We run field trials of navigation software for space agencies and universities, mostly on volcanic gravel.
We need a four-wheeled planetary rover prototype that carries our laser range finder on a mast and plans its own route.

1. One machine a year. This is a premium instrument: dependable days in the field matter more than price.
2. Carry a 5 kg payload on top, on four M6 threads in a 40 x 50 mm rectangle.
3. Drive at 1 km/h. Climb and descend 30° on loose gravel, and hold there without power.
4. Cross a 150 mm rock under any one wheel with all four wheels on the ground, and a 150 mm step across the full width. Ground clearance at least 130 mm.
5. Turn round in a 4 m lane. Wheel counts must stay usable as a record of the path in turns.
6. Aim the range sensor (46 x 28 x 15 mm) from at least 750 mm above ground, 80° to either side, and from 10° above the horizon to 50° below. Its direction must be known at switch-on. A careless 150 N push on it must do no damage. Its control unit is 194 x 100 x 100 mm, 1.4 kg.
7. Run at 24 V from two of our sealed 12 V, 17 Ah batteries, 181 x 167 x 76 mm, 5.7 kg each. One person changes them outdoors, lifting no more than 7 kg at once.
8. Stop by a button on the machine and by radio. No single welded contact may keep it driving, and it restarts only on command.
9. The PC/104 computer must be reachable without removing the top.
10. With wheels straight, stay within 950 mm wide, 1,200 mm long and 1,050 mm high. At most 75 kg without payload.
11. Work in dust and showers.
12. The maker is a prototype workshop with machining, sheet metal, welding, printing and electronics assembly, and with suppliers for castings, mouldings, rubber, plastics and surface treatment.

The designer's answer:

**What the ground asks for**

I budget 65 kg for the machine, so 70 kg with payload. Three load cases size most pieces:
- 30° slope: 70 × 9.81 × sin 30° = 343 N. On four wheels of 175 mm radius that is 15 N m each on average, plus rolling drag.
- A rock met at speed: 450 N rearward on one wheel.
- A hand on the head: 150 N.

**Four wheels on uneven ground**

1. *The rear axle rocks and the front beam is fixed.* A rigid frame would lift a wheel on a 150 mm rock. Six wheels on rocking arms would add about 9 kg in wheels and drives alone, which uses up the mass limit. One wheel raised 150 mm on a 670 mm track tilts the axle 13°, so rubber bumpers stop it at ±15°.

2. *The rear pivot is a long shaft above the deck.* A rock on one rear wheel gives 450 × 0.335 = 151 N m in yaw and 450 × 0.23 = 104 N m in pitch, together 183 N m. Over joints 566 mm apart that is 320 N each; a 100 mm pivot at the tail would see 1.8 kN. The shaft is 25 mm hardened steel. At its 6 mm cross hole, with about 900 mm³ of section modulus left, it sees about 200 MPa. Spherical plain bearings follow its bending.

3. *Only the front wheels steer.* Skid steering would spoil the wheel counts. With the inner wheel at 45° and the outer at 28°, the outermost wheel corner sweeps a 3.3 m circle, so rear steering is not needed. Each front wheel has its own actuator. A track rod would put the load of both kingpins on one.

**Steering loads**

4. *A 600 N self-locking screw actuator works a 55 mm lever.* It gives 33 N m straight ahead. With the rod drawn in at full lock, the arm falls to 36 mm and the torque to 22 N m. Turning a standing wheel takes about 8 N m: 210 N × 0.7 grip × 57 mm effective radius. A rock on the wheel's outer edge gives 450 × 0.093 = 42 N m, or 1,160 N on the actuator at that lock, against its 2,000 N static rating.

5. *Kingpin and beam.* The rock bends the 20 mm kingpin with 450 × 0.266 = 120 N m at its lower bearing, or 152 MPa, so it is 42CrMo4. The beam is 35 x 35 x 3 mm tube in 6061-T6. Beside the centre post the rock bends it with 450 × 0.298 = 134 N m, or 35 MPa, and twists it with 450 × 0.277 = 124 N m, or 20 MPa in shear.

**Drive at each wheel**

6. *A 100 W brushless motor, 216:1 gearhead and spring-applied brake lie in a housing at the foot of each leg.* The gearhead is rated at 30 N m, twice the slope's average need, and 45 N m at peak. The amplifier's 5.4 A limit gives that peak: 5.4 × 0.055 × 216 × 0.7 = 45 N m.

7. *The wheel runs on its own bearings, and the gearhead supplies torque only.* Two 6906 bearings sit 21 mm apart on a hollow spindle. A rock at the wheel's inner edge loads the inner one with 450 × 105.5 / 21 = 2.3 kN, against a static rating of about 4.5 kN. At peak torque the 4 mm key presses its keyway with about 230 MPa. Aluminium would have almost no margin there, so the drive flange is 42CrMo4.

8. *Spun drums with rubber treads.* Each wheel has two 3 mm halves, a spoked web, eight ribs and 32 treads. The treads slant 25° and cover about 50 mm of the circumference at a 34 mm stagger, so one meets the ground before the last leaves.

**Aiming the range sensor**

9. *Pan and tilt each have a 22 mm gearmotor rated 1.2 N m.* Even 1 kg held 30 mm off axis needs only 0.3 N m. A 150 N push at the tilt axle's outer end, 50 mm from the pan axis, is 7.5 N m and would strip small gears. A tolerance ring therefore slips at 1.9 N m. Absolute sensors sit behind the clutches, so slip does not lose the angle. The mast socket lets the pivot shaft through, and is checked at that hole: 44 MPa, against a yield of about 105 MPa where welding has softened it.

**Batteries, electronics and stopping**

10. *The batteries lie flat, end to end, on a tray that slides out 320 mm to a stop.* They keep the mass low and come off one at a time. Stacked, they would not pass under the rocked rear arch.

11. *The front panel is the face of a drawer.* It carries computer, gyro, fan and head controllers, and pulls out 98 mm. The power board is on the left wall, and a hatch in the right wall faces it.

12. *Button, radio stop and computer watchdog lie in series with three relay coils.* The brakes' only supply passes the contacts of two relays, fed from behind the third. One welded relay contact cannot hold them open. Nor can one in the button, because pressing an emergency stop switch forces its contact apart. A lone contact in the radio stop still could, so the radio modem has two stop relays, with their contacts in series. The stop relay latches out until a start command.

13. *Cables.* Each wheel has two 5 mm cables, in loose loops outside and inside the leg below. Split grommets seal them.

**Making one machine**

- Turned: hubs, spindles, housings, kingpins, pan housing, trunnion. Bearing seats in welded pieces are cut after welding.
- Milled: centre post, pedestal, head housing, controller cases.
- Laser-cut, and bent where needed: 5052-H32 body sheets with one bend radius inside each piece; 6061-T6 flat plates.
- Spun: eight drum halves share one mandrel, which pays even for one rover.
- Sawn and coped: leg tubes, joined to bought weld elbows, because a 60 mm radius is too tight to bend in 40 x 3 tube.
- Acetal bar, grooved: drawer and tray runners.
- Rubber: treads cut from sheet, set over a form and hot-bonded.
- Bought: motors, actuators, amplifiers, sensors, computer, bearings, seals, switches.

**Assembly and service**

1. Fit bulkheads, runners, power board and longerons into the pan; add switch panel and drawer.
2. Screw post and pedestal to the deck on dowels, then close the body with it.
3. Fit the mast socket, and slide the rear axle's shaft in from behind.
4. Fit beam, knuckles and actuators.
5. Fit deck units, hood, mast and head, then the battery tray.
6. Bolt on the wheels.

To change batteries, remove the rear cover, pull the plug down and draw the tray out.

**Check against the brief**

| Need | Verdict |
|---|---|
| One a year, premium | Suited to one-off work; not costed. Dependability isn't shown: running time per charge has to be worked out, and wear tested |
| Plans its own route | Not shown: computer and range finder are aboard, but the planning software isn't in the model yet |
| 5 kg payload, M6 pattern | Met; threads are in the 8 mm deck. Loose leads pass over them and must be tied aside for a tall payload |
| 1 km/h | Met by rating: 95°/s on 175 mm radius is 1.04 km/h |
| 30° slope | Torque not shown: the average is 15 N m plus drag against 30, but the downhill wheels carry more, so their share and the drag have to be worked out; grip and brake holding to be tested |
| 150 mm rock, one wheel | Travel met, 13° of 15°; climbing to be tested |
| 150 mm full-width step | Missed on loose ground: the rear wheels need an estimated grip of 0.99, and at 0.7 they stall. The route planner must take such steps at a slant, so that one wheel climbs while three push; the angle and the grip this needs have to be worked out and tested |
| Clearance 130 mm | Met, 146 mm under the drive housings |
| 4 m lane | Met, 3.3 m |
| Wheel counts in turns | Steering angles allow it; slip to be tested |
| Sensor view | Met: 843 mm high at the lowest tilt, ±95°, 19° up to 61° down |
| Direction at switch-on | Met, absolute sensors |
| 150 N push | To be tested |
| 24 V, 7 kg lift | Met, 5.7 kg |
| Stops and restart | Button, radio stop and restart met in the circuit; all three to be tested |
| Computer access | Met: the front drawer brings out all but the last 7 mm of the computer's boards |
| Size | Met: 826 x 1,070 mm, and 912 mm high with the head tilted |
| 75 kg | 65 kg budget; to be weighed |
| Dust and showers | To be tested |

Weak spots:
- A rock of 150 mm must go under a wheel, because it does not pass under the drive housings.
- With both front wheels at 45° they reach about 1,010 mm across.
- The tray clears the fully rocked axle by an estimated 6 mm, so batteries are best changed on level ground.
- Each knuckle's 17 mm cable hole lies 2.5 mm from a weld seam and needs inspection. This stays open until the stress and fatigue life there, under the 450 N rock, are worked out; if they fall short, the neck needs a thicker wall.
- A weld in one of the radio stop's two contacts stays hidden as long as the other opens, so each needs checking by itself at service. For that the modem must open one at a time, which the model doesn't provide for yet.

The model that follows has no planner that slants its way over steps. That holds up its release until the slant is tested and you accept it. May the rover cross full-width steps only at a slant?

design.py (build123d, millimetres) builds the pieces and their assembly, and ends with product, the parts list, where each made piece names the folder of its shop programs. Its other words: bodies: what moves as one, the first standing still; joins: how the copies of a body hold; joints: a tree, each at 0 in the pose drawn; stops: copies that meet at the end of a range; loops: pins that close a linkage; couples: gears, screws, belts and cables; rolls: how it runs on the floor; cables: drawn only; order: each copy with the way it comes from, and how far; show: about six seconds of the product at work; along: threaded on before the wire is fixed; carries: the load of its use; yearly: how many are made in a year; spec: the ratings, loads, sizes and flows of such a product; drives: what moves each axis; tools: tool points with their payload. Part 1 of 6:

FILE: design.py
"""Four-wheeled planetary rover prototype: steered front beam, rocking rear arch, range finder on a mast."""

import math

from build123d import *


# ---------------------------------------------------------------- standards
PITCH = {2: 0.4, 2.5: 0.45, 3: 0.5, 4: 0.7, 5: 0.8, 6: 1.0, 8: 1.25}
CLEARANCE = {2: 2.4, 2.5: 2.9, 3: 3.4, 4: 4.5, 5: 5.5, 6: 6.6, 8: 9}  # ISO 273 medium
CAP_HEAD = {2: 3.8, 3: 5.5, 4: 7, 5: 8.5, 6: 10, 8: 13}  # ISO 4762
BUTTON_HEAD = {2.5: 4.7, 3: 5.7, 4: 7.6, 6: 10.5, 8: 14}  # ISO 7380
SUNK_HEAD = 2.24  # ISO 10642, in diameters
NUT_FLATS = {3: 5.5, 4: 7, 6: 10, 8: 13, 12: 18}
STANDOFF_D, STANDOFF_H, CLINCH_D = 4.2, 10, 5.4
CLINCH_NUT = {4: (CLINCH_D, 7.9, 2), 6: (8.7, 11, 4)}  # hole, outside, height
WASHER, LOCK_NUT_H = (6.4, 12, 1.6), {3: 4, 4: 5, 6: 7}  # ISO 7089 M6, ISO 10511
SHIM, SUPPORT_WASHER = (8.1, 14, 1), (20.1, 28, 2)  # DIN 988
PLAY, LEAD_IN = 0.04, 0.5  # taken off a pilot; chamfer on seats and spigots
EDGE_BREAK = 0.3  # chamfer on the open edges of pieces that are too large to tumble
DOWEL_FLOAT = 2  # the second dowel of a pair sits in a slot, so much longer along the line of the two
SEAT_GRIP, STEM_GRIP = 0.02, 0.01  # interference of a bearing's N7 seat and k5 stem
PLUG_GRIP = 0.02  # and of a plug's tongue in its socket
UP, DOWN, FRONT, REAR = (0, 0, 1), (0, 0, -1), (0, -1, 0), (0, 1, 0)
ON_BASE = (Align.CENTER, Align.CENTER, Align.MIN)
SIDES = (-1, 1)  # the rover's right, then its left

# ---------------------------------------------------------------- axes
AXLE_Z, TRACK, WHEELBASE = 175, 670, 720
KINGPIN_X, STEER = 320, 45
PIVOT_Z, ROCK = 405, 15
MAST_Y, TILT_Z = 140, 872
PAN, TILT_UP, TILT_DOWN = 95, 45, 35  # the scanner looks 26 down as drawn, so from 19 above the horizon to 61 below it
WHEEL_TURNS = (0, 16, 14.5, 0)

# ---------------------------------------------------------------- wheel
WHEEL_W, DRUM_R, CROWN, DRUM_T, LIP_R = 156, 169, 4, 3, 155
CROWN_R = ((WHEEL_W / 2) ** 2 + CROWN ** 2) / (2 * CROWN)
SEAM = WHEEL_W / 2 - DRUM_T  # two spun halves, welded and dressed flush
SPOKES, SPOKE_W, WEB_T, WEB_RING_R, WEB_BOSS_R, RIB_T = 8, 22, 6, 140, 58, 8
WELD_GAP = 0.1  # the drums are spun first, and webs and ribs are cut to the bore measured on them; the crown leads each half on
GROUSERS, GROUSER_L, GROUSER_W, GROUSER_T, GROUSER_SLANT, GROUSER_OFFSET = 16, 104, 10, 6, 25, 25.5
GROUSER_FORM_R, GROUSER_FORM_ANGLE = 278, 50.4  # the cylinder that has the drum's bend and twist under a grouser

# ---------------------------------------------------------------- wheel drive: stations along the axle, outward from the wheel's middle
CAP_END, HOUSING_END, HOUSING_STEP, HOUSING_FLANGE, HOUSING_FACE = -180, -157, -145, -41, -33
HOUSING_D, CAP_D, CAP_SEAT_D, FLANGE_D, FLANGE_T, FLANGE_PCD = 58, 54, 51, 74, 8, 66
CAP_PLAY = 0.2  # taken off the cap's seat, which is turned before the leg is welded
FLANGE_SCREW_ANGLES = (0, 45, 135, 180, 225, 270, 315)  # the gusset stands in the way of an eighth
MOTOR_BORE, GEARHEAD_BORE, SPINDLE_PILOT_D, PILOT_DEPTH, CAP_SCREW_Z, LEAD_HOLE_Z = 42, 52.5, 56, 2.5, -151, -119
LEAD_SLOT_W, LEAD_SLOT_TOP, LEAD_SLOT_CORNER, LEAD_SLOT_END, LEG_HOLE_D = 14, 26, 4, -124, 18  # takes both drive cables to their sockets under the cap
DRIVE_PLUG, DRIVE_PLUG_AT, PLUG_TONGUE = (10, 6, 10), (5.25, 20, -176), (7, 4, 6)  # across, outward, along the axle; it passes the holes of the legs
GEARHEAD_D, GEARHEAD_FACE, GEARHEAD_BACK, GEARHEAD_PILOT_D, GEARHEAD_PCD = 52, -17, -89, 28, 45
MOTOR_BACK, BRAKE_BACK, ENCODER_BACK, OUTPUT_D, OUTPUT_END, DRIVE_RATIO = -145, -165, -174, 12, 10, 216
KEY_W, KEY_L, KEY_Z, KEY_FLOOR, KEYWAY_TOP = 4, 20, -1.5, 3.5, 7.8  # DIN 6885 for a 12 shaft
HUB_BEARING = (30, 47, 9)  # 6906
SEAL = (35, 45, 7)  # DIN 3760
SPINDLE_WALL, SPINDLE_BORE, SPINDLE_END, SEAL_Z, BEARING_Z, HUB_SPACER_L = -9, 23, 41, -6, 2, 12
BEARING_2_Z = BEARING_Z + HUB_BEARING[2] + HUB_SPACER_L
NUT_Z = BEARING_2_Z + HUB_BEARING[2]
NUT_D, NUT_H, NUT_PITCH, NUT_NOTCH_D, NUT_NOTCH_H = 38, 8, 1.5, 5, 3.5  # slimmer than a stock bearing nut
HUB_D, HUB_FLANGE_D, HUB_BACK, HUB_END, WHEEL_PCD, HUB_PCD, HUB_SCREWS = 62, 92, -13, 46, 76, 54.5, 6
DRIVE_FLANGE_T, DRIVE_FLANGE_SCREWS, STEM_D, STEM_END, STEM_STEP, STEM_BORE = 4, 8, 22, -12, 13, 17
RING_FLOAT = 0.2  # lets the drive flange seat on the hub before it meets the bearings' spacer

# ---------------------------------------------------------------- uprights and rear arch
TUBE_D, TUBE_WALL = 40, 3
ELBOW_R = 60  # too tight to bend in this tube, so weld elbows
FRONT_UPRIGHT_X, ARCH_Z = 220, 348
REAR_UPRIGHT_X = 215
NECK_Z = 398
NECK_L = KINGPIN_X - FRONT_UPRIGHT_X - ELBOW_R
NECK_HOLE_X, ARCH_HOLE_X = 291, 112
LEAD_HOLE_D, LEAD_GROMMET_GROOVE, LEAD_GROMMET_BARB = 17, 5.5, 0.6  # a drive plug passes beside the wheel's other cable
GAUGE_X, GAUGE_L, UPRIGHT_TIE_Z = 287, 6, 266  # the gauge lies between the neck's two beads
GUSSET_W, GUSSET_H, GUSSET_T = 44, 40, 4
CHEEK_W, CHEEK_T, AXLE_HUB_D, AXLE_HUB_L, AXLE_PIN_D = 160, 6, 40, 68, 8

# ---------------------------------------------------------------- steering
BEAM, BEAM_WALL, BEAM_Z = 35, 3, 451.5
BEAM_BOTTOM, BEAM_TOP = BEAM_Z - BEAM / 2, BEAM_Z + BEAM / 2
KINGPIN_HOUSING_D, KINGPIN_HOUSING_Z, KINGPIN_HOUSING_H = 50, 430, 44
KINGPIN_BEARING = (20, 42, 12)  # 7004 B, a pair back to back
CIRCLIP_D, CIRCLIP_T, KINGPIN_SPACER_L, KINGPIN_SQUARE = 44.5, 1.75, 12, 14  # DIN 472 for a 42 bore
BOSS_Z, BOSS_H, PLATE_T, PLATE_PCD, CROSS_PIN_D, CROSS_PIN_Z = 373, 50, 6, 38, 6, 388
PLATE_Z = BOSS_Z + BOSS_H
COLLAR_Z = PLATE_Z + PLATE_T
LOWER_BEARING_Z = COLLAR_Z + 6
UPPER_BEARING_Z = LOWER_BEARING_Z + KINGPIN_BEARING[2] + KINGPIN_SPACER_L
STOP_PIN_D, STOP_PIN_Y = 6, 31  # they meet the beam beyond the actuator's limit switches
LEVER_L, LEVER_T, LEVER_Z = 55, 6, 475
ACTUATOR_Z, ANCHOR_X, MOTOR_START, MOTOR_END, BARREL_END, ROD_END, STROKE = 488, 48, 65, 145, 236, 276.5, 80
ACTUATOR_MOTOR_D, BARREL_D, ROD_D, EYE_T, ROD_END_L, BALL_W = 30, 20, 12, 11.8, 36, 12
POT_D, POT_DROP, POT_START, POT_END, POT_CLAMP_X, POT_CLAMP_T = 12, 27, 163, 262, (176, 230), 6
POT_BOOT_D, POT_BOOT_L = 6, 6
LINK_T, LINK_W, LINK_STEP, LINK_DROP = 1.5, 16, 20.5, 18
LINK_X, ROD_NUT_H, ROD_THREAD_L = KINGPIN_X - ROD_END_L - LINK_T, 4, 20  # the rod end is set 2 either way, to centre the stroke
CAN_D, LOAD_AMP_L, LOAD_AMP_Y, LOAD_AMP_SCREW = 18, 50, -42, 15
CASE_X, CASE_W, CASE_H, CASE_L, CASE_Y, CASE_WALL, CASE_FLOOR, CASE_FRONT = 98, 56, 70, 41, -20, 3, 10, 8
STRAP_T, CASE_SCREW_X, LID_T, LID_HOLE_D = 1.5, 16, 2, 14
BEAM_TIE_X, TIE_MOUNT, TIE_MOUNT_AT = 165, (19, 12, 3), (-96, 506)
CASE_MID = (CASE_H + CASE_FLOOR - CASE_WALL) / 2  # height of the pocket's middle
CASE_SCREWS = [s * CASE_X + k * CASE_SCREW_X for s in SIDES for k in SIDES]
LID_SCREWS = [(s * 24.7, y) for s in SIDES for y in (CASE_H - CASE_MID - 3.3, 5 - CASE_MID)]

# ---------------------------------------------------------------- body
BODY_W, BELLY_Z, DECK_Z, SKIN_T, PAN_BEND_R, DECK_T, BULKHEAD_T = 286, 153, 360, 3, 4, 8, 12
DECK_PLAY = 1  # taken off the deck's width, so that it drops in between the pan's bent walls
FRAME_FRONT, FRAME_REAR = -52, 557
INSIDE_X, FLOOR_Z, CEILING_Z = BODY_W / 2 - SKIN_T, BELLY_Z + SKIN_T, DECK_Z - DECK_T
FRAME_MID, FRAME_L = (FRAME_FRONT + FRAME_REAR) / 2, FRAME_REAR - FRAME_FRONT
BULKHEAD_Y = (FRAME_FRONT + BULKHEAD_T / 2, FRAME_REAR - BULKHEAD_T / 2)
WINDOW_W, SILL_Z, LINTEL_Z = 256, 165, 288
LONGERON = (60, 30, 6)
SIDE_SCREWS = [(FRAME_MID + s * y, z) for s in SIDES for y, z in ((272.5, 340), (272.5, 305), (172.5, 340), (172.5, 305), (97.5, 325))]
END_SCREW_Z, FLOOR_SCREW_X, LINTEL_SCREW_X, RAIL_X = (195, 245), (-90, 90), (-90, 90), 125
RAIL_SCREW_Y = [FRAME_MID + k * 130 for k in range(-2, 3)]
DECK_SCREWS = [(s * RAIL_X, y) for s in SIDES for y in RAIL_SCREW_Y] + [(x, y) for x in LINTEL_SCREW_X for y in BULKHEAD_Y]
EDGE_X, PANEL_TOP = 135, 296
COVER_SCREWS = [(s * EDGE_X, z) for s in SIDES for z in (170, 221, 272)]
PANEL_SCREWS = COVER_SCREWS + [(0, (FLOOR_Z + SILL_Z) / 2)]
BROW_SCREWS = [(s * EDGE_X, z) for s in SIDES for z in (306, 340)]
CLIP_X, CLIP_Z, CLIP_RISE = (75, 112), 322, 11
CLIP_SCREWS = [(s * x, CLIP_Z + CLIP_RISE) for s in SIDES for x in CLIP_X]
SWITCH_Z, SWITCH_WINDOW, SWITCH_WINDOW_X = 319, (132, 30), 46  # all that is wired sits in a fixed panel above the rear cover
BREAKER_AT, FUSE_AT, SOCKET_AT = ((x, SWITCH_Z) for x in (6, 55, 95))
BREAKER_DEPTH, FUSE_DEPTH, SOCKET_DEPTH, BUSHING_D = 42, 30, 22, 12
VENT_AT, FILTER = [(s * 96, 200) for s in SIDES], (54, 58, 6)  # the fan blows outward, and draws its air in here
DRAIN_D, DRAINS = 8, [(s * 75, y) for s in SIDES for y in (-30, 520)]  # each has a flap that lets water out and no air in
HATCH, HATCH_AT, HATCH_COVER, HATCH_T = (160, 104), (410, 235), (196, 116), 2  # in the right side; over the batteries it faces the power board's fuses and service lamp
HATCH_SCREWS = [(HATCH_AT[0] + a * 89, HATCH_AT[1] + b * 42) for a in SIDES for b in SIDES]
FAN_AT, FAN_SIZE, FAN_T, FAN_PITCH, FAN_HOLE_D = (30, 252), 60, 15, 50, 55
FAN_GUARD_T = 1.5
ROCKER_AT, ROCKER_HOLE = (-90, 255), (9, 13.5)
HANDLE_X, HANDLE_Z, HANDLE_PITCH, HANDLE_D, HANDLE_RISE, HANDLE_R = 127, 222, 100, 8, 30, 14
CHASSIS_T, CHASSIS_Z, CHASSIS_TOP, CHASSIS_WALL_X, CHASSIS_WALL_END, CHASSIS_REAR = 2, 168, 285, 76, 55, 112
CHASSIS_EDGES, CHASSIS_RELIEF = (-115, 95), 3  # both run in grooves
CHASSIS_SCREWS = [(90, z) for z in (180, 228, 276)]
DRAWER_STOP_AT, DRAWER_STOP_L = (55, 60), 12  # a thumb screw, which meets the sill with the drawer 98 out
RUNNER_W, RUNNER_H, GROOVE_DEPTH, GROOVE_PLAY, RAMP_L, RAMP_H = 16, 20, 6, 0.4, 15, 4
RUNNER_Y, RUNNER_L, RUNNER_SCREW_X, RUNNER_SCREW_Y = 40, 156, 5, (-50, 50)
COMPUTER_AT, GYRO_AT, GYRO_FEET = (-50, 8), (36, -12), 36
COMPUTER_FEET = [(-42.9, -40), (-42.9, 40), (42.9, -37.5), (42.9, 36.2)]  # PC/104
HEAD_BOARDS_AT = ((-60, 83), (10, 83))

# ---------------------------------------------------------------- batteries: they lie flat, end to end, on a tray that slides out to a stop, clear of the rear axle at any rock
BATTERY, BATTERY_PLAY, MAT_T, TERMINAL_X, TERMINAL_Y, TERMINAL_WELL = (76, 181, 167), 1, 1.5, 27, 81, 14
TERMINAL_D, TERMINAL_H, TERMINAL_THREAD_L, LUG_T, TERMINAL_FUSE, LUG_L = 12, 7, 8, 1.5, (20, 20, 16), 8  # M5 inserts; the two batteries' terminals face each other
PACK_Y, BATTERY_PITCH = 306, BATTERY[1] + BATTERY_PLAY
BATTERY_Y = [PACK_Y + s * BATTERY_PITCH / 2 for s in SIDES]
TRAY_T, TRAY_W, TRAY_Z, TRAY_END_W, TRAY_LIP_H, TRAY_GRIP_H, HAND_SLOT = 4, 223, SILL_Z + 1, 130, 40, 60, (80, 22)
TRAY_TOP, TRAY_FRONT = TRAY_Z + TRAY_T, PACK_Y - BATTERY_PITCH - LEAD_IN - TRAY_T
TRAY_LOCKS = [(s * 53, TRAY_Z + 36) for s in SIDES]  # screws through the rear cover
TRAY_RUNNER_Y, TRAY_RUNNER_L, TRAY_RUNNER_SCREW_Y = 329, 412, (-170, 0, 170)
TRAY_TRAVEL, TRAY_STOP_D, TRAY_STUD_X = 320, 6, 97  # two screws reach down through the tray, and run between two bars on the floor
TRAY_BAR, TRAY_BAR_SCREW_X = (208, 16, TRAY_Z - FLOOR_Z), 80
TRAY_STOP_Y = FRAME_REAR - BULKHEAD_T - TRAY_BAR[1] - TRAY_STOP_D / 2 - TRAY_TRAVEL
TRAY_STOPS = [(s * TRAY_STUD_X, TRAY_STOP_Y) for s in SIDES]
TRAY_BAR_Y = (TRAY_STOP_Y - LEAD_IN - (TRAY_STOP_D + TRAY_BAR[1]) / 2, FRAME_REAR - BULKHEAD_T - TRAY_BAR[1] / 2)
BATTERY_Z = TRAY_TOP + MAT_T + BATTERY[0] / 2
PAD_T, PAD_SQUEEZE, HOOP_T, HOOP_W, HOOP_FOOT, BACKSTOP_W, BACKSTOP_FOOT = 6, 2, 2, 36, 20, 80, 24
HOOP_X, HOOP_Z, BACKSTOP_Y = BATTERY[2] / 2 + BATTERY_PLAY, BATTERY_Z + BATTERY[0] / 2 + PAD_T - PAD_SQUEEZE, PACK_Y + BATTERY_PITCH + LEAD_IN
HOOP_Y = [PACK_Y + s * 44 for s in SIDES]  # with the tray at its stop, both hoops and all terminals are outside the body
HOOP_STUDS, BACKSTOP_STUDS = [(s * TRAY_STUD_X, y) for y in HOOP_Y for s in SIDES], [(s * 25, BACKSTOP_Y + 15) for s in SIDES]
CONNECTOR, CONNECTOR_X, CONNECTOR_Z, CONNECTOR_POLE, CONNECTOR_PLUG_L, CONNECTOR_SCREW = (36, 48, 16), 50, 300, 8, 32, 10  # it hangs behind the rear lintel, mouth down
PACK_CLIP_X, PACK_LEAD_Z = CONNECTOR_X - CLIP_RISE, HOOP_Z + HOOP_T + 3.5

# ---------------------------------------------------------------- boards, with the places of their plugs
BOARD_T, BOARD_SPACER = 1.6, 5
AXIS_BOARD, AXIS_BOARD_HOLES = (46, 54), (36, 44)
AXIS_PORTS = {"bus": (0, -22), "motor": (0, 22), "angle": (-18.5, 0), "load": (18.5, 0)}
POWER_BOARD, POWER_BOARD_HOLES = (190, 100), (180, 90)  # on the left wall, across from the hatch
POWER_PORTS = {"battery": (-78, 26), "drive 1": (-30, 42), "drive 2": (-8, 42), "drive 3": (14, 42), "drive 4": (36, 42),
               "steering 1": (76, 42), "steering 2": (76, 30), "pan": (76, 18), "tilt": (76, 6),
               "computer": (74, -43), "range finder": (56, -43), "fan": (44, -43), "switch": (32, -43), "modem": (-8, -43), "stop": (-26, -43), "control": (12, -43)}

# ---------------------------------------------------------------- deck
SADDLE_W, SADDLE = 100, (100, 65, 8)
SADDLE_FRONT, SADDLE_TOP = FRAME_FRONT - SKIN_T - SADDLE[2], DECK_Z + SADDLE[2]
SADDLE_SCREWS = [(s * 33, 312) for s in SIDES]
INCLINOMETER_Z, INCLINOMETER_L, HOLDER_X, HOLDER_T, HOLDER_H, HOLDER_GAP, HOLDER_SCREW = 340, 68, 29, 10, 23, 0.3, 13
POST_W, POST_FRONT, POST_FOOT, POST_REAR, POST_CAP_T = 44, -64, -42, 34, 10
POST_NIP = 0.3  # the beam stands proud of its slot, so that the cap clamps it
POST_SCREWS = [(s * 14, y) for s in SIDES for y in (-26, 24)]
POST_CAP_SCREWS, BEAM_SCREW_X = [(s * 13, y) for s in SIDES for y in (-30, 26)], 13
POST_DOWEL, POST_DOWELS = (8, 28), [(0, -32), (0, 26)]  # through deck and saddle: they square the front axle
FRONT_JOINT, REAR_JOINT = (20, 35, 16, 12, 29), (25, 42, 20, 16, 35.5)  # ISO 12240-1 GE 20 and GE 25: bore, outside, both rings' widths, ball
SADDLE_PASS_D = 8.5  # the rear dowel passes the saddle freely
JOINT_CLIP, JOINT_SEAT_L, POST_BORE, PEDESTAL_BORE = (37, 1.5), 16, 28, 33  # DIN 472 groove for a 35 bore
JOINT_CLIP_WALL = 3.3  # a ring of constant section, without lugs: it passes between the bore and the joint's ball
FRONT_JOINT_Y = POST_FRONT + JOINT_SEAT_L - FRONT_JOINT[3] / 2
SHAFT_D, END_CAP_D, END_CAP_T, END_CAP_HUB_D, PIVOT_CAP_Y = 25, 44, 7, 24, POST_FRONT - 1
CHROME = 0.03  # what the plating adds to the shaft's diameters
SHAFT_FIT_D, JOURNAL_D, JOURNAL_L = SHAFT_D - PLAY - CHROME, FRONT_JOINT[0] - PLAY - CHROME, FRONT_JOINT[2] - 0.5  # the cap clamps the front joint; the shaft floats in the rear one
SHAFT_FRONT, SHAFT_REAR = FRONT_JOINT_Y + FRONT_JOINT[2] / 2 - JOURNAL_L, WHEELBASE + AXLE_HUB_L / 2
PEDESTAL_Y, PEDESTAL_L, PEDESTAL_W, PEDESTAL_R = 480, 40, 60, 28
PEDESTAL_SCREWS = [(s * 21, PEDESTAL_Y + y) for s in SIDES for y in (9, 31)]
PEDESTAL_DOWEL, PEDESTAL_DOWELS = (6, 20), [(s * 21, PEDESTAL_Y + PEDESTAL_L / 2) for s in SIDES]
REAR_JOINT_Y = PEDESTAL_Y + PEDESTAL_L - JOINT_SEAT_L + REAR_JOINT[3] / 2
ROLL_POT_GAP, ROLL_POT_T, ROLL_POT_D, ROTOR_D, ROTOR_SCREW_Z = 2, 10, 46, 33, 16  # it rides on the shaft
ROLL_PIN, ROLL_PIN_R = (4, 16), 28  # in the slot of its lug
STOP_T, STOP_REACH, STOP_PIN, BUMPER_X, BUMPER = 15, 80, 6, 61, (40, 20)
STOP_R = PIVOT_Z - DECK_Z - BUMPER[1]
STOP_Y = PEDESTAL_Y + PEDESTAL_L + 11
DECK_HOLE_D, DECK_HOLES, LEAD_CIRCLE_R = 28, [(-62, 66), (62, 66), (0, MAST_Y), (52, 420)], 7.5
DECK_LEADS = ({0: 3, 1: 3, 2: 3, 3: 4, 4: 4, 6: 4, 7: 3}, {1: 4, 2: 4, 3: 3, 4: 2.5, 5: 2.5, 6: 4},
              {0: 3, 4: 2.5}, {0: 2, 1: 5.5, 2: 2, 3: 5.5, 4: 2.5, 5: 5.5, 7: 5.5})  # in each hole's seal: eighth of a turn, diameter
SAMPLER_HOLES = [(x, y) for x in (60, 100) for y in (105, 155)]  # kept for a sampler, and blanked with set screws
FINDER_AT, FINDER, FINDER_FEET = (-88, 207), (100, 194, 100), (88, 210)
MODEM_AT, MODEM, MODEM_FEET = (112, 240), (40, 100, 160), (28, 116)
HOOD_W, HOOD_Y, HOOD_TOP, HOOD_T, HOOD_FOOT = 170, (330, 555), 540, 2, 20
HOOD_HOLE_Y, HOOD_CLIP_X, HOOD_CLIP_Z = 505, 55, 470
SHAFT_SEAL, SHAFT_SEAL_GRIP = (28, 72, 2), 0.4  # a pair of rubber flaps closes the shaft's slot in each end of the hood
HOOD_MID, HOOD_L, HOOD_H = sum(HOOD_Y) / 2, HOOD_Y[1] - HOOD_Y[0], HOOD_TOP - DECK_Z
HOOD_SCREWS = [(s * 97, HOOD_MID + k * 92) for s in SIDES for k in (-1, 0, 1)]
STOP_BUTTON_Z, STOP_BUTTON_D = 490, 22  # IEC 60947-5-1
AMPLIFIER, AMPLIFIER_X, AMPLIFIER_Y, AMPLIFIER_FEET = (20, 130, 46), (-33, -11, 11, 33), 402, 100
AMPLIFIER_PLUG, AMPLIFIER_PLUG_Y = (10, 9, 9), (-58.5, -45.5)  # for the motor, and for brake and encoder
RACK_W, RACK_H, RACK_Y, RACK_T, RACK_FOOT = 96, 52, (364, 548), 1.5, 18
RACK_SCREWS = [(s * 59, y) for s in SIDES for y in (382, 530)]

# ---------------------------------------------------------------- mast and head
MAST_D, MAST_WALL, MAST_Z, MAST_TOP, MAST_SCREW_Z = 42, 5, 490, 808, (505, 530)
FOOT_W, FOOT_T, FOOT_PCD, SOCKET_D, SOCKET_BORE, SOCKET_TAPER_Z, SOCKET_TOP = 66, 6, 70, 48, 40, 540, 570
SHAFT_PASS_D = SHAFT_D + 4  # the pivot shaft passes the socket with room to bend
FOOT_DRAIN_W = 4  # rain that gets in beside the pivot shaft runs out to the rear
HEAD_MOTOR_D, HEAD_MOTOR_L, HEAD_MOTOR_PCD, HEAD_PILOT_D, HEAD_SHAFT_D, HEAD_SHAFT_L, HEAD_FLAT = 22, 75, 17, 10, 4, 15, 1.5
MOTOR_WALL, MOTOR_TERMINAL = 3, (6, 8, 3.5)
CLUTCH_L, TOLERANCE_RING = 9.5, (10, 11.5, 8)  # a hub in a tolerance ring, which slips at 1.9 N m
MAGNET_W, SENSOR_D, SENSOR_L = 6, 8, 4.5  # each axis has an absolute angle sensor behind its clutch
HEAD_PIN_D, STOP_SLOT_W, STOP_SLOT_DEPTH, PAN_PIN_R, PAN_PIN_L, TILT_PIN_R, TILT_PIN_L = 4, 5, 3.5, 17, 12, 26, 8  # end stops
PAN_BEARING, PAN_MAGNET_D, PAN_SPACER_L, PAN_GROOVE = (15, 24, 5), 20, 18, (23, 3.4)  # 6802
PAN_PLUG_L, PAN_COLLAR, PAN_SCREW_Z, PAN_SENSOR_Z, PAN_LEAD_SLOT_W, PAN_LEAD_R = 38, 6, -30, -27, 4, 14.4  # from the mast's top
PAN_SEAT_Z = PAN_COLLAR - 2 * PAN_BEARING[2] - PAN_SPACER_L
PAN_SET_Z = PAN_SEAT_Z + PAN_BEARING[2] + PAN_SPACER_L / 2
TURNTABLE_D, TURNTABLE_H, SHOULDER_D, TURNTABLE_STEM = 56, 11, 17.5, PAN_COLLAR + PAN_PLUG_L - HEAD_SHAFT_L + CLUTCH_L
YOKE_Z, YOKE_T, YOKE_W, YOKE_X, YOKE_SCREWS = MAST_TOP + PAN_COLLAR + TURNTABLE_H, 4, 44, -44, (22, 22)
TRUNNION_D, TRUNNION_T, TRUNNION_PCD, TRUNNION_LID_T, TRUNNION_SLOT = 37, 5, 31, 1, 4
TILT_BEARING, TILT_MAGNET_D, TILT_SPACER_L, TILT_CLIP, TILT_MOTOR_X = (25, 37, 7), 29, 5, (23.9, 1.2), 30  # 6805; DIN 471 groove for a 25 shaft
TILT_CLIP_WALL = 2.2  # a ring of constant section, without lugs: the angle sensor swings over it
HEAD_W, HEAD_WALL, HEAD_COVER_T, HEAD_LIP, HEAD_LIP_D, HEAD_BOSS_D, HEAD_BOSS_H = 78, 5, 2, 1, 33.5, 40, 8
TILT_SEAT_X = HEAD_LIP - HEAD_W / 2
HEAD_FLOOR = TILT_SEAT_X + 2 * TILT_BEARING[2] + TILT_SPACER_L
HEAD_PROFILE = [(-42, 8), (-22, -33), (13, -33), (25, -20), (25, 18), (14, 31), (-26, 31)]  # rearward and upward from the tilt axis
WINDOW_SIDE, LEAD_SIDE, TOP_SIDE, BROW_SIDE = 0, 2, 5, 6
HEAD_COVER_SCREWS = [(-38.6, 7.8), (-20.2, -30.1), (22.1, -18.8), (12.7, 28.1)]
PANE, PANE_T, PANE_LEDGE = (70, 42, 36), 2, 2.5  # top width, bottom width, height
SCANNER, SCANNER_X, SCANNER_DEPTH, SCANNER_SCREW_X, SCANNER_SCREW_DEPTH = (46, 28, 15), 12, HEAD_WALL + 0.5, (0, 17), 11.5
MOUNT_X, MOUNT_SCREW_X, MOUNT_SCREW_SIDES = (-14, 22), 9, ((TOP_SIDE, -8), (BROW_SIDE, 0))
MOUNT_CORNERS = [(WINDOW_SIDE, SCANNER[1] / 2, 7), (WINDOW_SIDE, SCANNER[1] / 2, SCANNER_DEPTH + SCANNER[2]), (TOP_SIDE, -2, 15), (TOP_SIDE, -2, HEAD_WALL),
                 (TOP_SIDE, -13.5, HEAD_WALL), (BROW_SIDE, 7.5, HEAD_WALL), (BROW_SIDE, -6, HEAD_WALL)]  # side of the head, along it, depth under it
HEAD_LEAD_X, HEAD_LEAD_D, HEAD_LEAD_APART, HEAD_GROMMET_GROOVE = 29, 10, 1.7, 5.6  # the groove spans the wall where it thickens into its corners

# ---------------------------------------------------------------- cables
DRIVE_CABLE_D, SUPPLY_CABLE_D, THIN_CABLE_D, SENSOR_CABLE_D, TIE_ANGLE, TIE_Z = 5, 5.5, 3, 2.5, 55, (722, 600)
PAIR = DRIVE_CABLE_D / 2 + 0.25  # each wheel has two cables, which lie so far either side of their way
LID_LEADS, LID_LEAD_R = {"bus": 4, "motor": THIN_CABLE_D, "angle": SENSOR_CABLE_D, "load": SENSOR_CABLE_D}, 3


# ================================================================ features

def at(x, y, z, way=UP):
    """A place whose z axis points the given way: the seat of a screw, or the mouth of a hole."""
    return Location(Plane((x, y, z), z_dir=way))


def circle(pcd, count, z=0, start=0, way=UP):
    return [at(*polar(pcd / 2, start + k * 360 / count), z, way) for k in range(count)]


def radial(r, z, angles):
    return [at(*polar(r, angle), z, (*polar(1, angle), 0)) for angle in angles]


def polar(r, angle):
    return r * math.cos(math.radians(angle)), r * math.sin(math.radians(angle))


def corners(size, centre=(0, 0)):
    return [(centre[0] + a * size[0] / 2, centre[1] + b * size[1] / 2) for a in SIDES for b in SIDES]


def turned(*points):
    """A half section for revolving about z, from (diameter, z) corners; a third number chamfers that corner."""
    spots, outline = [Vector(p[0] / 2, p[1]) for p in points], []
    for k, (point, spot) in enumerate(zip(points, spots)):
        neighbours = (spots[k - 1], spots[(k + 1) % len(spots)])
        outline += [spot + (n - spot).normalized() * point[2] for n in neighbours] if len(point) > 2 else [spot]
    return Face(Wire.make_polygon([(p.X, 0, p.Y) for p in outline]))


def holes(places, *profile):
    """Holes of one (diameter, depth) profile, down from each place."""
    tool = Solid.revolve(turned((0, 0), *((d, -depth) for d, depth in profile), *[(0, -profile[-1][1])] * bool(profile[-1][0])), 360, Axis.Z)
    with Locations(*places):
        add(tool, mode=Mode.SUBTRACT)


def drilled(places, d, depth):
    holes(places, (d, 0), (d, depth))


def clearance(places, size, depth):
    drilled(places, CLEARANCE[size], depth)


def countersunk(places, size, depth):
    head, d = round(SUNK_HEAD * size + 0.2, 1), CLEARANCE[size]
    holes(places, (head, 0), (d, (head - d) / 2), (d, depth))


def counterbored(places, size, depth):
    head, d = CAP_HEAD[size] + 1, CLEARANCE[size]
    holes(places, (head, 0), (head, size + 0.2), (d, size + 0.2), (d, depth))


def tapped(places, size, depth):
    """A blind thread, with three pitches of core hole and the drill's point beyond it."""
    core, end = size - PITCH[size], depth + 3 * PITCH[size]
    holes(places, (size, 0), (size, depth), (core, depth), (core, end), (0, end + 0.3 * core))


def reamed(places, d, depth):
    """A blind hole for a dowel, with the drill's point beyond it."""
    holes(places, (d, 0), (d, depth), (0, depth + 0.3 * d))


def dowel_slot(spots, d):
    """The slot for the second of two dowels: it takes up the error in their distance, and its flanks set the angle."""
    (x0, y0), (x, y) = spots
    with BuildSketch(mode=Mode.PRIVATE) as slot:
        with Locations((x, y)):
            SlotCenterToCenter(DOWEL_FLOAT, d + PLAY, rotation=math.degrees(math.atan2(y - y0, x - x0)))
    return slot.sketch


def stop_slot(r, start, end):
    """The arc in which a stop pin at radius r turns between two angles."""
    slack = math.degrees((STOP_SLOT_W - HEAD_PIN_D) / 2 / r)
    return Edge.make_circle(r, start_angle=start + slack, end_angle=end - slack)


def folded(plane, thickness, radius, *points):
    """The section of a bent sheet whose middle runs through the points."""
    with BuildSketch(plane) as section:
        with BuildLine():
            middle = FilletPolyline(*points, radius=radius + thickness / 2)
        trace(middle.edges(), line_width=thickness)
    return section.sketch


def ring(bore, outside, length, edge=0.0):
    with BuildPart() as part:
        broken = (edge,) * bool(edge)
        revolve(turned((bore, 0, *broken), (outside, 0, *broken), (outside, length, *broken), (bore, length, *broken)), Axis.Z)
    return part.part


# ================================================================ wheel

def drum_r(z, inset=0):
    """The crowned drum's radius at z from its middle, inset below its outer face."""
    return DRUM_R - CROWN_R + math.sqrt((CROWN_R - inset) ** 2 - z * z)


def make_drum_half():
    with BuildPart() as part:
        with BuildSketch(Plane.XZ) as section:
            with BuildLine():
                outer = RadiusArc((DRUM_R - CROWN, -DRUM_T), (DRUM_R, SEAM), -CROWN_R)
                inner = RadiusArc((drum_r(SEAM, DRUM_T), 0), (DRUM_R - DRUM_T, SEAM), DRUM_T - CROWN_R)
                Line(outer @ 1, inner @ 1)
                Polyline(inner @ 0, (LIP_R, 0), (LIP_R, -DRUM_T), outer @ 0)
            make_face()
            fillet(section.vertices().sort_by_distance(inner @ 0)[0], DRUM_T)
            fillet(section.vertices().sort_by_distance(outer @ 0)[0], 2 * DRUM_T)
        revolve(axis=Axis.Z)
    return part.part


def make_wheel_web():
    with BuildPart() as part:
        with BuildSketch(mode=Mode.PRIVATE) as windows:
            Circle(WEB_RING_R)
            Circle(WEB_BOSS_R, mode=Mode.SUBTRACT)
            with PolarLocations(WEB_RING_R / 2, SPOKES):
                Rectangle(WEB_RING_R + 2, SPOKE_W, mode=Mode.SUBTRACT)
            fillet(windows.vertices(), 8)
        with BuildSketch(Plane.XY.offset(-WEB_T / 2)):
            Circle(drum_r(WEB_T / 2, DRUM_T) - WELD_GAP)
            add(windows.sketch, mode=Mode.SUBTRACT)
            with PolarLocations(LIP_R + 10, SPOKES):
                Rectangle(20, RIB_T + 0.2, mode=Mode.SUBTRACT)
            Circle(HUB_D / 2, mode=Mode.SUBTRACT)
        extrude(amount=WEB_T)
        chamfer(part.edges().filter_by(lambda e: abs(e.center().Z) > WEB_T / 4 and WEB_BOSS_R - 1 < math.hypot(e.center().X, e.center().Y) < WEB_RING_R + 1), EDGE_BREAK)
        clearance(circle(WHEEL_PCD, HUB_SCREWS, WEB_T / 2), 6, WEB_T)
    return part.part


def make_wheel_rib():
    end, top = SEAM - WELD_GAP, lambda z: drum_r(z, DRUM_T) - LIP_R - WELD_GAP
    with BuildPart() as part:
        with BuildSketch(Plane.XY.offset(-RIB_T / 2)) as side:
            with BuildLine():
                Polyline((-end, top(end)), (-end, 0), (end, 0), (end, top(end)))
                ThreePointArc((end, top(end)), (0, top(0)), (-end, top(end)))
            make_face()
            chamfer(side.vertices().group_by(Axis.Y)[-1], 2.5)
        extrude(amount=RIB_T)
    return part.part


def grouser(hand):
    """A round-ended rubber bar, curved to lie on the drum."""
    middle = GROUSER_FORM_R + GROUSER_T / 2
    with BuildPart() as strip:
        with BuildSketch(Plane.XY.offset(-10)):
            SlotOverall(GROUSER_L, GROUSER_W)
        extrude(amount=20)
        with Locations(Location((0, 0, -GROUSER_FORM_R), (0, 0, -hand * GROUSER_FORM_ANGLE))):
            Cylinder(middle, 2 * GROUSER_L, rotation=(0, 90, 0), mode=Mode.INTERSECT)
    with BuildPart() as part:
        thicken(strip.faces().filter_by(GeomType.CYLINDER).sort_by(SortBy.AREA)[-1], GROUSER_T / 2, both=True)
    return part.part


def make_right_grouser():
    return grouser(-1)


def make_left_grouser():
    return grouser(1)


# ================================================================ wheel drive

CAP_SCREW_ANGLES = (30, 150, 270)


def flange_screws(z, way=UP):
    return [at(*polar(FLANGE_PCD / 2, angle), z, way) for angle in FLANGE_SCREW_ANGLES]


def drive_housing_section(stock=0):
    """stock: what is left on the flange and in the bores, to be cut after welding."""
    seat, face, pilot, bore = CAP_SEAT_D - CAP_PLAY, HOUSING_FACE + stock, SPINDLE_PILOT_D - 2 * stock, GEARHEAD_BORE - 2 * stock
    return turned((MOTOR_BORE, HOUSING_END, LEAD_IN), (seat, HOUSING_END, LEAD_IN), (seat, HOUSING_STEP),
                  (HOUSING_D, HOUSING_STEP, LEAD_IN), (HOUSING_D, HOUSING_FLANGE), (FLANGE_D, HOUSING_FLANGE, LEAD_IN),
                  (FLANGE_D, face, LEAD_IN + stock), (pilot, face, LEAD_IN + 2 * stock), (pilot, HOUSING_FACE - PILOT_DEPTH),
                  (bore, HOUSING_FACE - PILOT_DEPTH, LEAD_IN + stock), (bore, GEARHEAD_BACK - 2), (MOTOR_BORE, GEARHEAD_BACK - 2, 1))


def make_drive_housing():
    with BuildPart() as part:
        revolve(drive_housing_section(), Axis.Z)
        with BuildSketch(Plane.XY.offset(HOUSING_END)):
            RectangleRounded(LEAD_SLOT_W, LEAD_SLOT_TOP, LEAD_SLOT_CORNER, align=(Align.CENTER, Align.MIN))
        extrude(amount=LEAD_SLOT_END - HOUSING_END, mode=Mode.SUBTRACT)
        clearance(flange_screws(HOUSING_FACE), 4, FLANGE_T)
        drilled(radial(CAP_SEAT_D / 2, CAP_SCREW_Z, CAP_SCREW_ANGLES), 3, 6)
        drilled(radial(HOUSING_D / 2, LEAD_HOLE_Z, [90]), LEG_HOLE_D, 12)  # leads into the upright
    return part.part


def make_motor_cap():
    with BuildPart() as part:
        revolve(turned((0, CAP_END), (CAP_D, CAP_END, 1), (CAP_D, HOUSING_STEP), (CAP_SEAT_D, HOUSING_STEP, LEAD_IN),
                       (CAP_SEAT_D, CAP_END + 2.5), (0, CAP_END + 2.5)), Axis.Z)
        clearance(radial(CAP_D / 2, CAP_SCREW_Z, CAP_SCREW_ANGLES), 3, 3)
    return part.part


SPINDLE_RELIEF = (27.8, NUT_Z - 1, NUT_Z + 2)


def make_spindle():
    seat, (root, start, end) = HUB_BEARING[0], SPINDLE_RELIEF
    with BuildPart() as part:
        revolve(turned((GEARHEAD_BORE, HOUSING_FACE - 2, 0.3), (SPINDLE_PILOT_D - PLAY, HOUSING_FACE - 2, LEAD_IN), (SPINDLE_PILOT_D - PLAY, HOUSING_FACE),
                       (FLANGE_D, HOUSING_FACE, LEAD_IN), (FLANGE_D, HOUSING_FACE + FLANGE_T, LEAD_IN), (HOUSING_D, HOUSING_FACE + FLANGE_T),
                       (HOUSING_D, SPINDLE_WALL, LEAD_IN), (SEAL[0], SPINDLE_WALL), (SEAL[0], BEARING_Z, LEAD_IN), (seat, BEARING_Z),
                       (seat, start), (root, start), (root, end), (seat, end), (seat, SPINDLE_END, 1.1), (SPINDLE_BORE, SPINDLE_END),
                       (SPINDLE_BORE, GEARHEAD_FACE + 2.5), (GEARHEAD_PILOT_D, GEARHEAD_FACE + 2.5), (GEARHEAD_PILOT_D, GEARHEAD_FACE, LEAD_IN),
                       (GEARHEAD_BORE, GEARHEAD_FACE)), Axis.Z)
        drilled(flange_screws(HOUSING_FACE + FLANGE_T), 4, FLANGE_T)
        counterbored(circle(GEARHEAD_PCD, 4, SPINDLE_WALL, 45), 4, SPINDLE_WALL - GEARHEAD_FACE)
    return part.part


def make_hub():
    seat, face = HUB_BEARING[1] - SEAT_GRIP, -WEB_T / 2
    with BuildPart() as part:
        revolve(turned((HOUSING_D + 2, HUB_BACK, LEAD_IN), (HUB_FLANGE_D, HUB_BACK, LEAD_IN), (HUB_FLANGE_D, face, LEAD_IN), (HUB_D - PLAY, face),
                       (HUB_D - PLAY, HUB_END, LEAD_IN), (seat, HUB_END, LEAD_IN), (seat, BEARING_Z), (SEAL[1], BEARING_Z, 0.3), (SEAL[1], SEAL_Z),
                       (SEAL[0] + 3, SEAL_Z), (SEAL[0] + 3, SPINDLE_WALL + 1), (HOUSING_D + 2, SPINDLE_WALL + 1)), Axis.Z)
        drilled(circle(WHEEL_PCD, HUB_SCREWS, face), 6, face - HUB_BACK)
        tapped(circle(HUB_PCD, DRIVE_FLANGE_SCREWS, HUB_END, 22.5), 4, 10)
    return part.part


def make_drive_flange():
    pilot, inner, outer = HUB_BEARING[1] - SEAT_GRIP - PLAY, NUT_Z + HUB_SPACER_L + RING_FLOAT, HUB_END + DRIVE_FLANGE_T
    with BuildPart() as part:
        revolve(turned((OUTPUT_D, STEM_END, LEAD_IN), (STEM_D, STEM_END, LEAD_IN), (STEM_D, inner), (pilot, inner, LEAD_IN),
                       (pilot, HUB_END), (HUB_D - 0.4, HUB_END), (HUB_D - 0.4, outer, 0.3), (STEM_BORE, outer, LEAD_IN),
                       (STEM_BORE, STEM_STEP), (OUTPUT_D, STEM_STEP)), Axis.Z)
        with Locations((0, 0, STEM_END)):
            Box(KEYWAY_TOP, KEY_W, STEM_STEP - STEM_END, align=(Align.MIN, Align.CENTER, Align.MIN), mode=Mode.SUBTRACT)
        clearance(circle(HUB_PCD, DRIVE_FLANGE_SCREWS, outer, 22.5), 4, DRIVE_FLANGE_T)
    return part.part


def make_ring_nut():
    with BuildPart() as part:
        revolve(turned((HUB_BEARING[0], 0), (NUT_D, 0, 1.5), (NUT_D, NUT_H, LEAD_IN), (HUB_BEARING[0], NUT_H)), Axis.Z)
        drilled(circle(NUT_D + 1, 4, NUT_H), NUT_NOTCH_D, NUT_NOTCH_H)
    return part.part


def make_hub_inner_spacer():
    return ring(HUB_BEARING[0] + 0.2, 34, HUB_SPACER_L, 0.3)


def make_hub_outer_spacer():
    return ring(42, HUB_BEARING[1] - 0.2, HUB_SPACER_L, 0.3)


# ================================================================ uprights and rear arch

def cope_start(d):
    """How near a tube's end comes to the axis of the round that it is notched to."""
    return math.sqrt(d ** 2 - TUBE_D ** 2) / 2


def upright(top):
    """A tube that stands on a drive housing; the origin is on the axle."""
    with BuildPart() as part:
        with BuildSketch():
            Circle(TUBE_D / 2)
            Circle(TUBE_D / 2 - TUBE_WALL, mode=Mode.SUBTRACT)
        extrude(amount=top - ELBOW_R - AXLE_Z)
        Cylinder(HOUSING_D / 2, 2 * TUBE_D, rotation=(0, 90, 0), mode=Mode.SUBTRACT)
    return part.part


def make_front_upright():
    return upright(NECK_Z)


def make_rear_upright():
    return upright(ARCH_Z)


def make_knuckle_neck():
    with BuildPart() as part:
        with BuildSketch(Plane.YZ):
            Circle(TUBE_D / 2)
            Circle(TUBE_D / 2 - TUBE_WALL, mode=Mode.SUBTRACT)
        extrude(amount=-NECK_L)
        Cylinder(KINGPIN_HOUSING_D / 2, 2 * TUBE_D, mode=Mode.SUBTRACT)
        drilled([at(NECK_HOLE_X - KINGPIN_X, -TUBE_D / 2, 0, FRONT)], LEAD_HOLE_D, 8)
    return part.part


def make_gusset():
    with BuildPart() as part:
        with BuildSketch(Plane.XY.offset(-GUSSET_T / 2)):
            Polygon((6, 0), (GUSSET_W, 0), (GUSSET_W, 2), (2, GUSSET_H), (0, GUSSET_H), (0, 6), align=None)
        extrude(amount=GUSSET_T)
    return part.part


def make_arch_tube():
    with BuildPart() as part:
        with BuildSketch(Plane.YZ):
            Circle(TUBE_D / 2)
            Circle(TUBE_D / 2 - TUBE_WALL, mode=Mode.SUBTRACT)
        extrude(amount=REAR_UPRIGHT_X - ELBOW_R, both=True)
        drilled([at(s * ARCH_HOLE_X, 0, TUBE_D / 2) for s in SIDES], LEAD_HOLE_D, 8)
    return part.part


def make_axle_cheek():
    foot, r = ARCH_Z - PIVOT_Z - 3, AXLE_HUB_D / 2 + 9
    with BuildPart() as part:
        with BuildSketch():
            with BuildLine():
                head = CenterArc((0, 0), r, 45, 90)
                Polyline(head @ 1, (-CHEEK_W / 2, foot + 12), (-CHEEK_W / 2, foot), (CHEEK_W / 2, foot), (CHEEK_W / 2, foot + 12), head @ 0)
            make_face()
            Circle(AXLE_HUB_D / 2 + 0.1, mode=Mode.SUBTRACT)
        extrude(amount=CHEEK_T)
    return part.part


def make_axle_hub():
    end = AXLE_HUB_L / 2
    with BuildPart() as part:
        revolve(turned((SHAFT_D, -end, 1), (AXLE_HUB_D, -end, 1), (AXLE_HUB_D, end, 1), (SHAFT_D, end, 1)), Axis.Z)
        drilled(radial(AXLE_HUB_D / 2, 0, [0]), AXLE_PIN_D, AXLE_HUB_D)
    return part.part

# ================================================================ steering

def make_knuckle_boss():
    bore = KINGPIN_BEARING[0]
    with BuildPart() as part:
        revolve(turned((bore, 0, LEAD_IN), (KINGPIN_HOUSING_D, 0, LEAD_IN), (KINGPIN_HOUSING_D, BOSS_H, LEAD_IN), (bore, BOSS_H, LEAD_IN)), Axis.Z)
        tapped(circle(PLATE_PCD, 4, BOSS_H, 45), 4, 8)
        drilled(radial(KINGPIN_HOUSING_D / 2, CROSS_PIN_Z - BOSS_Z, [90]), CROSS_PIN_D, KINGPIN_HOUSING_D)
    return part.part


def make_knuckle_plate():
    front, rear = LOAD_AMP_Y - 10, STOP_PIN_Y + 1.5 * STOP_PIN_D
    with BuildPart() as part:
        with BuildSketch():
            with Locations((0, (front + rear) / 2)):
                RectangleRounded(KINGPIN_HOUSING_D + 4, rear - front, 6)
            Circle(KINGPIN_BEARING[0] / 2 + 0.25, mode=Mode.SUBTRACT)
        extrude(amount=PLATE_T)
        countersunk(circle(PLATE_PCD, 4, PLATE_T, 45), 4, PLATE_T)
        drilled([at(0, s * STOP_PIN_Y, PLATE_T) for s in SIDES], STOP_PIN_D, PLATE_T)
        clearance([at(s * LOAD_AMP_SCREW, LOAD_AMP_Y, PLATE_T) for s in SIDES], 3, PLATE_T)
    return part.part


KINGPIN_TOP = LEVER_Z + LEVER_T - 0.5 - BOSS_Z


def make_kingpin():
    d, collar, seat, square = KINGPIN_BEARING[0], COLLAR_Z - BOSS_Z, LOWER_BEARING_Z - BOSS_Z, LEVER_Z - 0.5 - BOSS_Z
    with BuildPart() as part:
        revolve(turned((0, 1), (d - 0.03, 1, 1), (d - 0.03, collar), (26, collar, 0.3), (26, seat, 0.3), (d, seat), (d, square, 0.3), (d - 2, square),
                       (d - 2, KINGPIN_TOP, LEAD_IN), (0, KINGPIN_TOP)), Axis.Z)
        with BuildSketch(Plane.XY.offset(square)):
            Circle(d)
            Rectangle(KINGPIN_SQUARE - PLAY, KINGPIN_SQUARE - PLAY, mode=Mode.SUBTRACT)
        extrude(amount=2 * LEVER_T, mode=Mode.SUBTRACT)
        tapped([at(0, 0, KINGPIN_TOP)], 8, 16)
        drilled(radial(d / 2, CROSS_PIN_Z - BOSS_Z, [90]), CROSS_PIN_D, d)
    return part.part


CIRCLIP_GROOVE = (LOWER_BEARING_Z - KINGPIN_HOUSING_Z - CIRCLIP_T - 0.1, LOWER_BEARING_Z - KINGPIN_HOUSING_Z)
KINGPIN_SEAT_TOP, KINGPIN_LIP_D = UPPER_BEARING_Z + KINGPIN_BEARING[2] - KINGPIN_HOUSING_Z, 36


def make_kingpin_housing():
    seat, (low, high) = KINGPIN_BEARING[1] - SEAT_GRIP, CIRCLIP_GROOVE
    with BuildPart() as part:
        revolve(turned((seat, 0, LEAD_IN), (KINGPIN_HOUSING_D, 0, LEAD_IN), (KINGPIN_HOUSING_D, KINGPIN_HOUSING_H, LEAD_IN), (KINGPIN_LIP_D, KINGPIN_HOUSING_H),
                       (KINGPIN_LIP_D, KINGPIN_SEAT_TOP), (seat, KINGPIN_SEAT_TOP), (seat, high), (CIRCLIP_D, high), (CIRCLIP_D, low), (seat, low)), Axis.Z)
    return part.part


def make_kingpin_inner_spacer():
    return ring(KINGPIN_BEARING[0] + 0.2, 26, KINGPIN_SPACER_L, 0.3)


def make_kingpin_outer_spacer():
    return ring(36, KINGPIN_BEARING[1] - 0.2, KINGPIN_SPACER_L, 0.3)


def make_steering_lever():
    with BuildPart() as part:
        with BuildSketch():
            with BuildLine():
                lean = math.degrees(math.asin((16 - 9) / LEVER_L))
                hub, nose = CenterArc((0, 0), 16, -lean, 180 + 2 * lean), CenterArc((0, -LEVER_L), 9, 180 + lean, 180 - 2 * lean)
                Line(hub @ 1, nose @ 0)
                Line(nose @ 1, hub @ 0)
            make_face()
            Rectangle(KINGPIN_SQUARE, KINGPIN_SQUARE, mode=Mode.SUBTRACT)
        extrude(amount=LEVER_T)
        drilled([at(0, -LEVER_L, LEVER_T)], 8, LEVER_T)
    return part.part


def make_beam():
    with BuildPart() as part:
        with BuildSketch(Plane.YZ):
            RectangleRounded(BEAM, BEAM, BEAM_WALL + 0.5)
            RectangleRounded(BEAM - 2 * BEAM_WALL, BEAM - 2 * BEAM_WALL, 0.5, mode=Mode.SUBTRACT)
        extrude(amount=KINGPIN_X, both=True)
        with Locations(*[(s * KINGPIN_X, 0, 0) for s in SIDES]):
            Cylinder(KINGPIN_HOUSING_D / 2, 2 * BEAM, mode=Mode.SUBTRACT)
        clearance([at(s * BEAM_SCREW_X, 0, BEAM / 2) for s in SIDES], 5, BEAM)
        clearance([at(x, 0, BEAM / 2) for x in CASE_SCREWS], 4, BEAM_WALL)
        drilled([at(x, 0, -BEAM / 2, DOWN) for x in CASE_SCREWS], CAP_HEAD[4] + 1, BEAM_WALL)  # their heads pass, and bear inside the upper wall
    return part.part


POT_CLAMP_WAIST, POT_CLAMP_SLIT, POT_CLAMP_SCREW = 12, 2.4, -15.5


def make_sensor_clamp():
    with BuildPart() as part:
        with BuildSketch(Plane.XY.offset(-POT_CLAMP_T / 2)) as side:
            Circle(BARREL_D / 2 + 2)
            with Locations((0, -POT_DROP)):
                Circle(POT_D / 2 + 2)
            with Locations((0, -POT_DROP / 2)):
                Rectangle(POT_CLAMP_WAIST, POT_DROP)
            fillet([v for v in side.vertices() if abs(abs(v.X) - POT_CLAMP_WAIST / 2) < 0.01], 3.2)
            Circle(BARREL_D / 2, mode=Mode.SUBTRACT)
            with Locations((0, -POT_DROP)):
                Circle(POT_D / 2, mode=Mode.SUBTRACT)
            with Locations((0, -POT_DROP / 2)):
                Rectangle(POT_CLAMP_SLIT, POT_DROP, mode=Mode.SUBTRACT)
        extrude(amount=POT_CLAMP_T)
        clearance([at(POT_CLAMP_WAIST / 2, POT_CLAMP_SCREW, 0, (1, 0, 0))], 3, POT_CLAMP_WAIST)
    return part.part


def make_sensor_link():
    x, z = LINK_T / 2, -LINK_DROP - LINK_T / 2
    with BuildPart() as part:
        extrude(folded(Plane.XZ, LINK_T, LINK_T, (x, 9), (x, z), (x + LINK_STEP, z), (x + LINK_STEP, -POT_DROP - 6)), LINK_W / 2, both=True)
        drilled([at(LINK_T, 0, 0, (1, 0, 0))], 8.4, LINK_T)
        clearance([at(LINK_STEP + LINK_T, 0, -POT_DROP, (1, 0, 0))], 3, LINK_T)
    return part.part


def make_driver_case():
    """Lies on its front face; the origin is in front of the middle of the pocket."""
    with BuildPart() as part:
        with BuildSketch():
            with Locations((0, CASE_H / 2 - CASE_MID)):
                RectangleRounded(CASE_W, CASE_H, 3)
        extrude(amount=CASE_L)
        with BuildSketch(Plane.XY.offset(CASE_FRONT)):
            RectangleRounded(CASE_W - 2 * CASE_WALL, CASE_H - CASE_FLOOR - CASE_WALL, 8)
        extrude(amount=CASE_L, mode=Mode.SUBTRACT)
        tapped([at(x, y, CASE_L) for x, y in LID_SCREWS], 2.5, 6)
        tapped([at(x, y, CASE_FRONT) for x, y in corners(AXIS_BOARD_HOLES)], 3, 4.5)
        drilled([at(s * CASE_SCREW_X, -CASE_MID, -CASE_Y, FRONT) for s in SIDES], 4, CASE_FLOOR + 1)
    return part.part
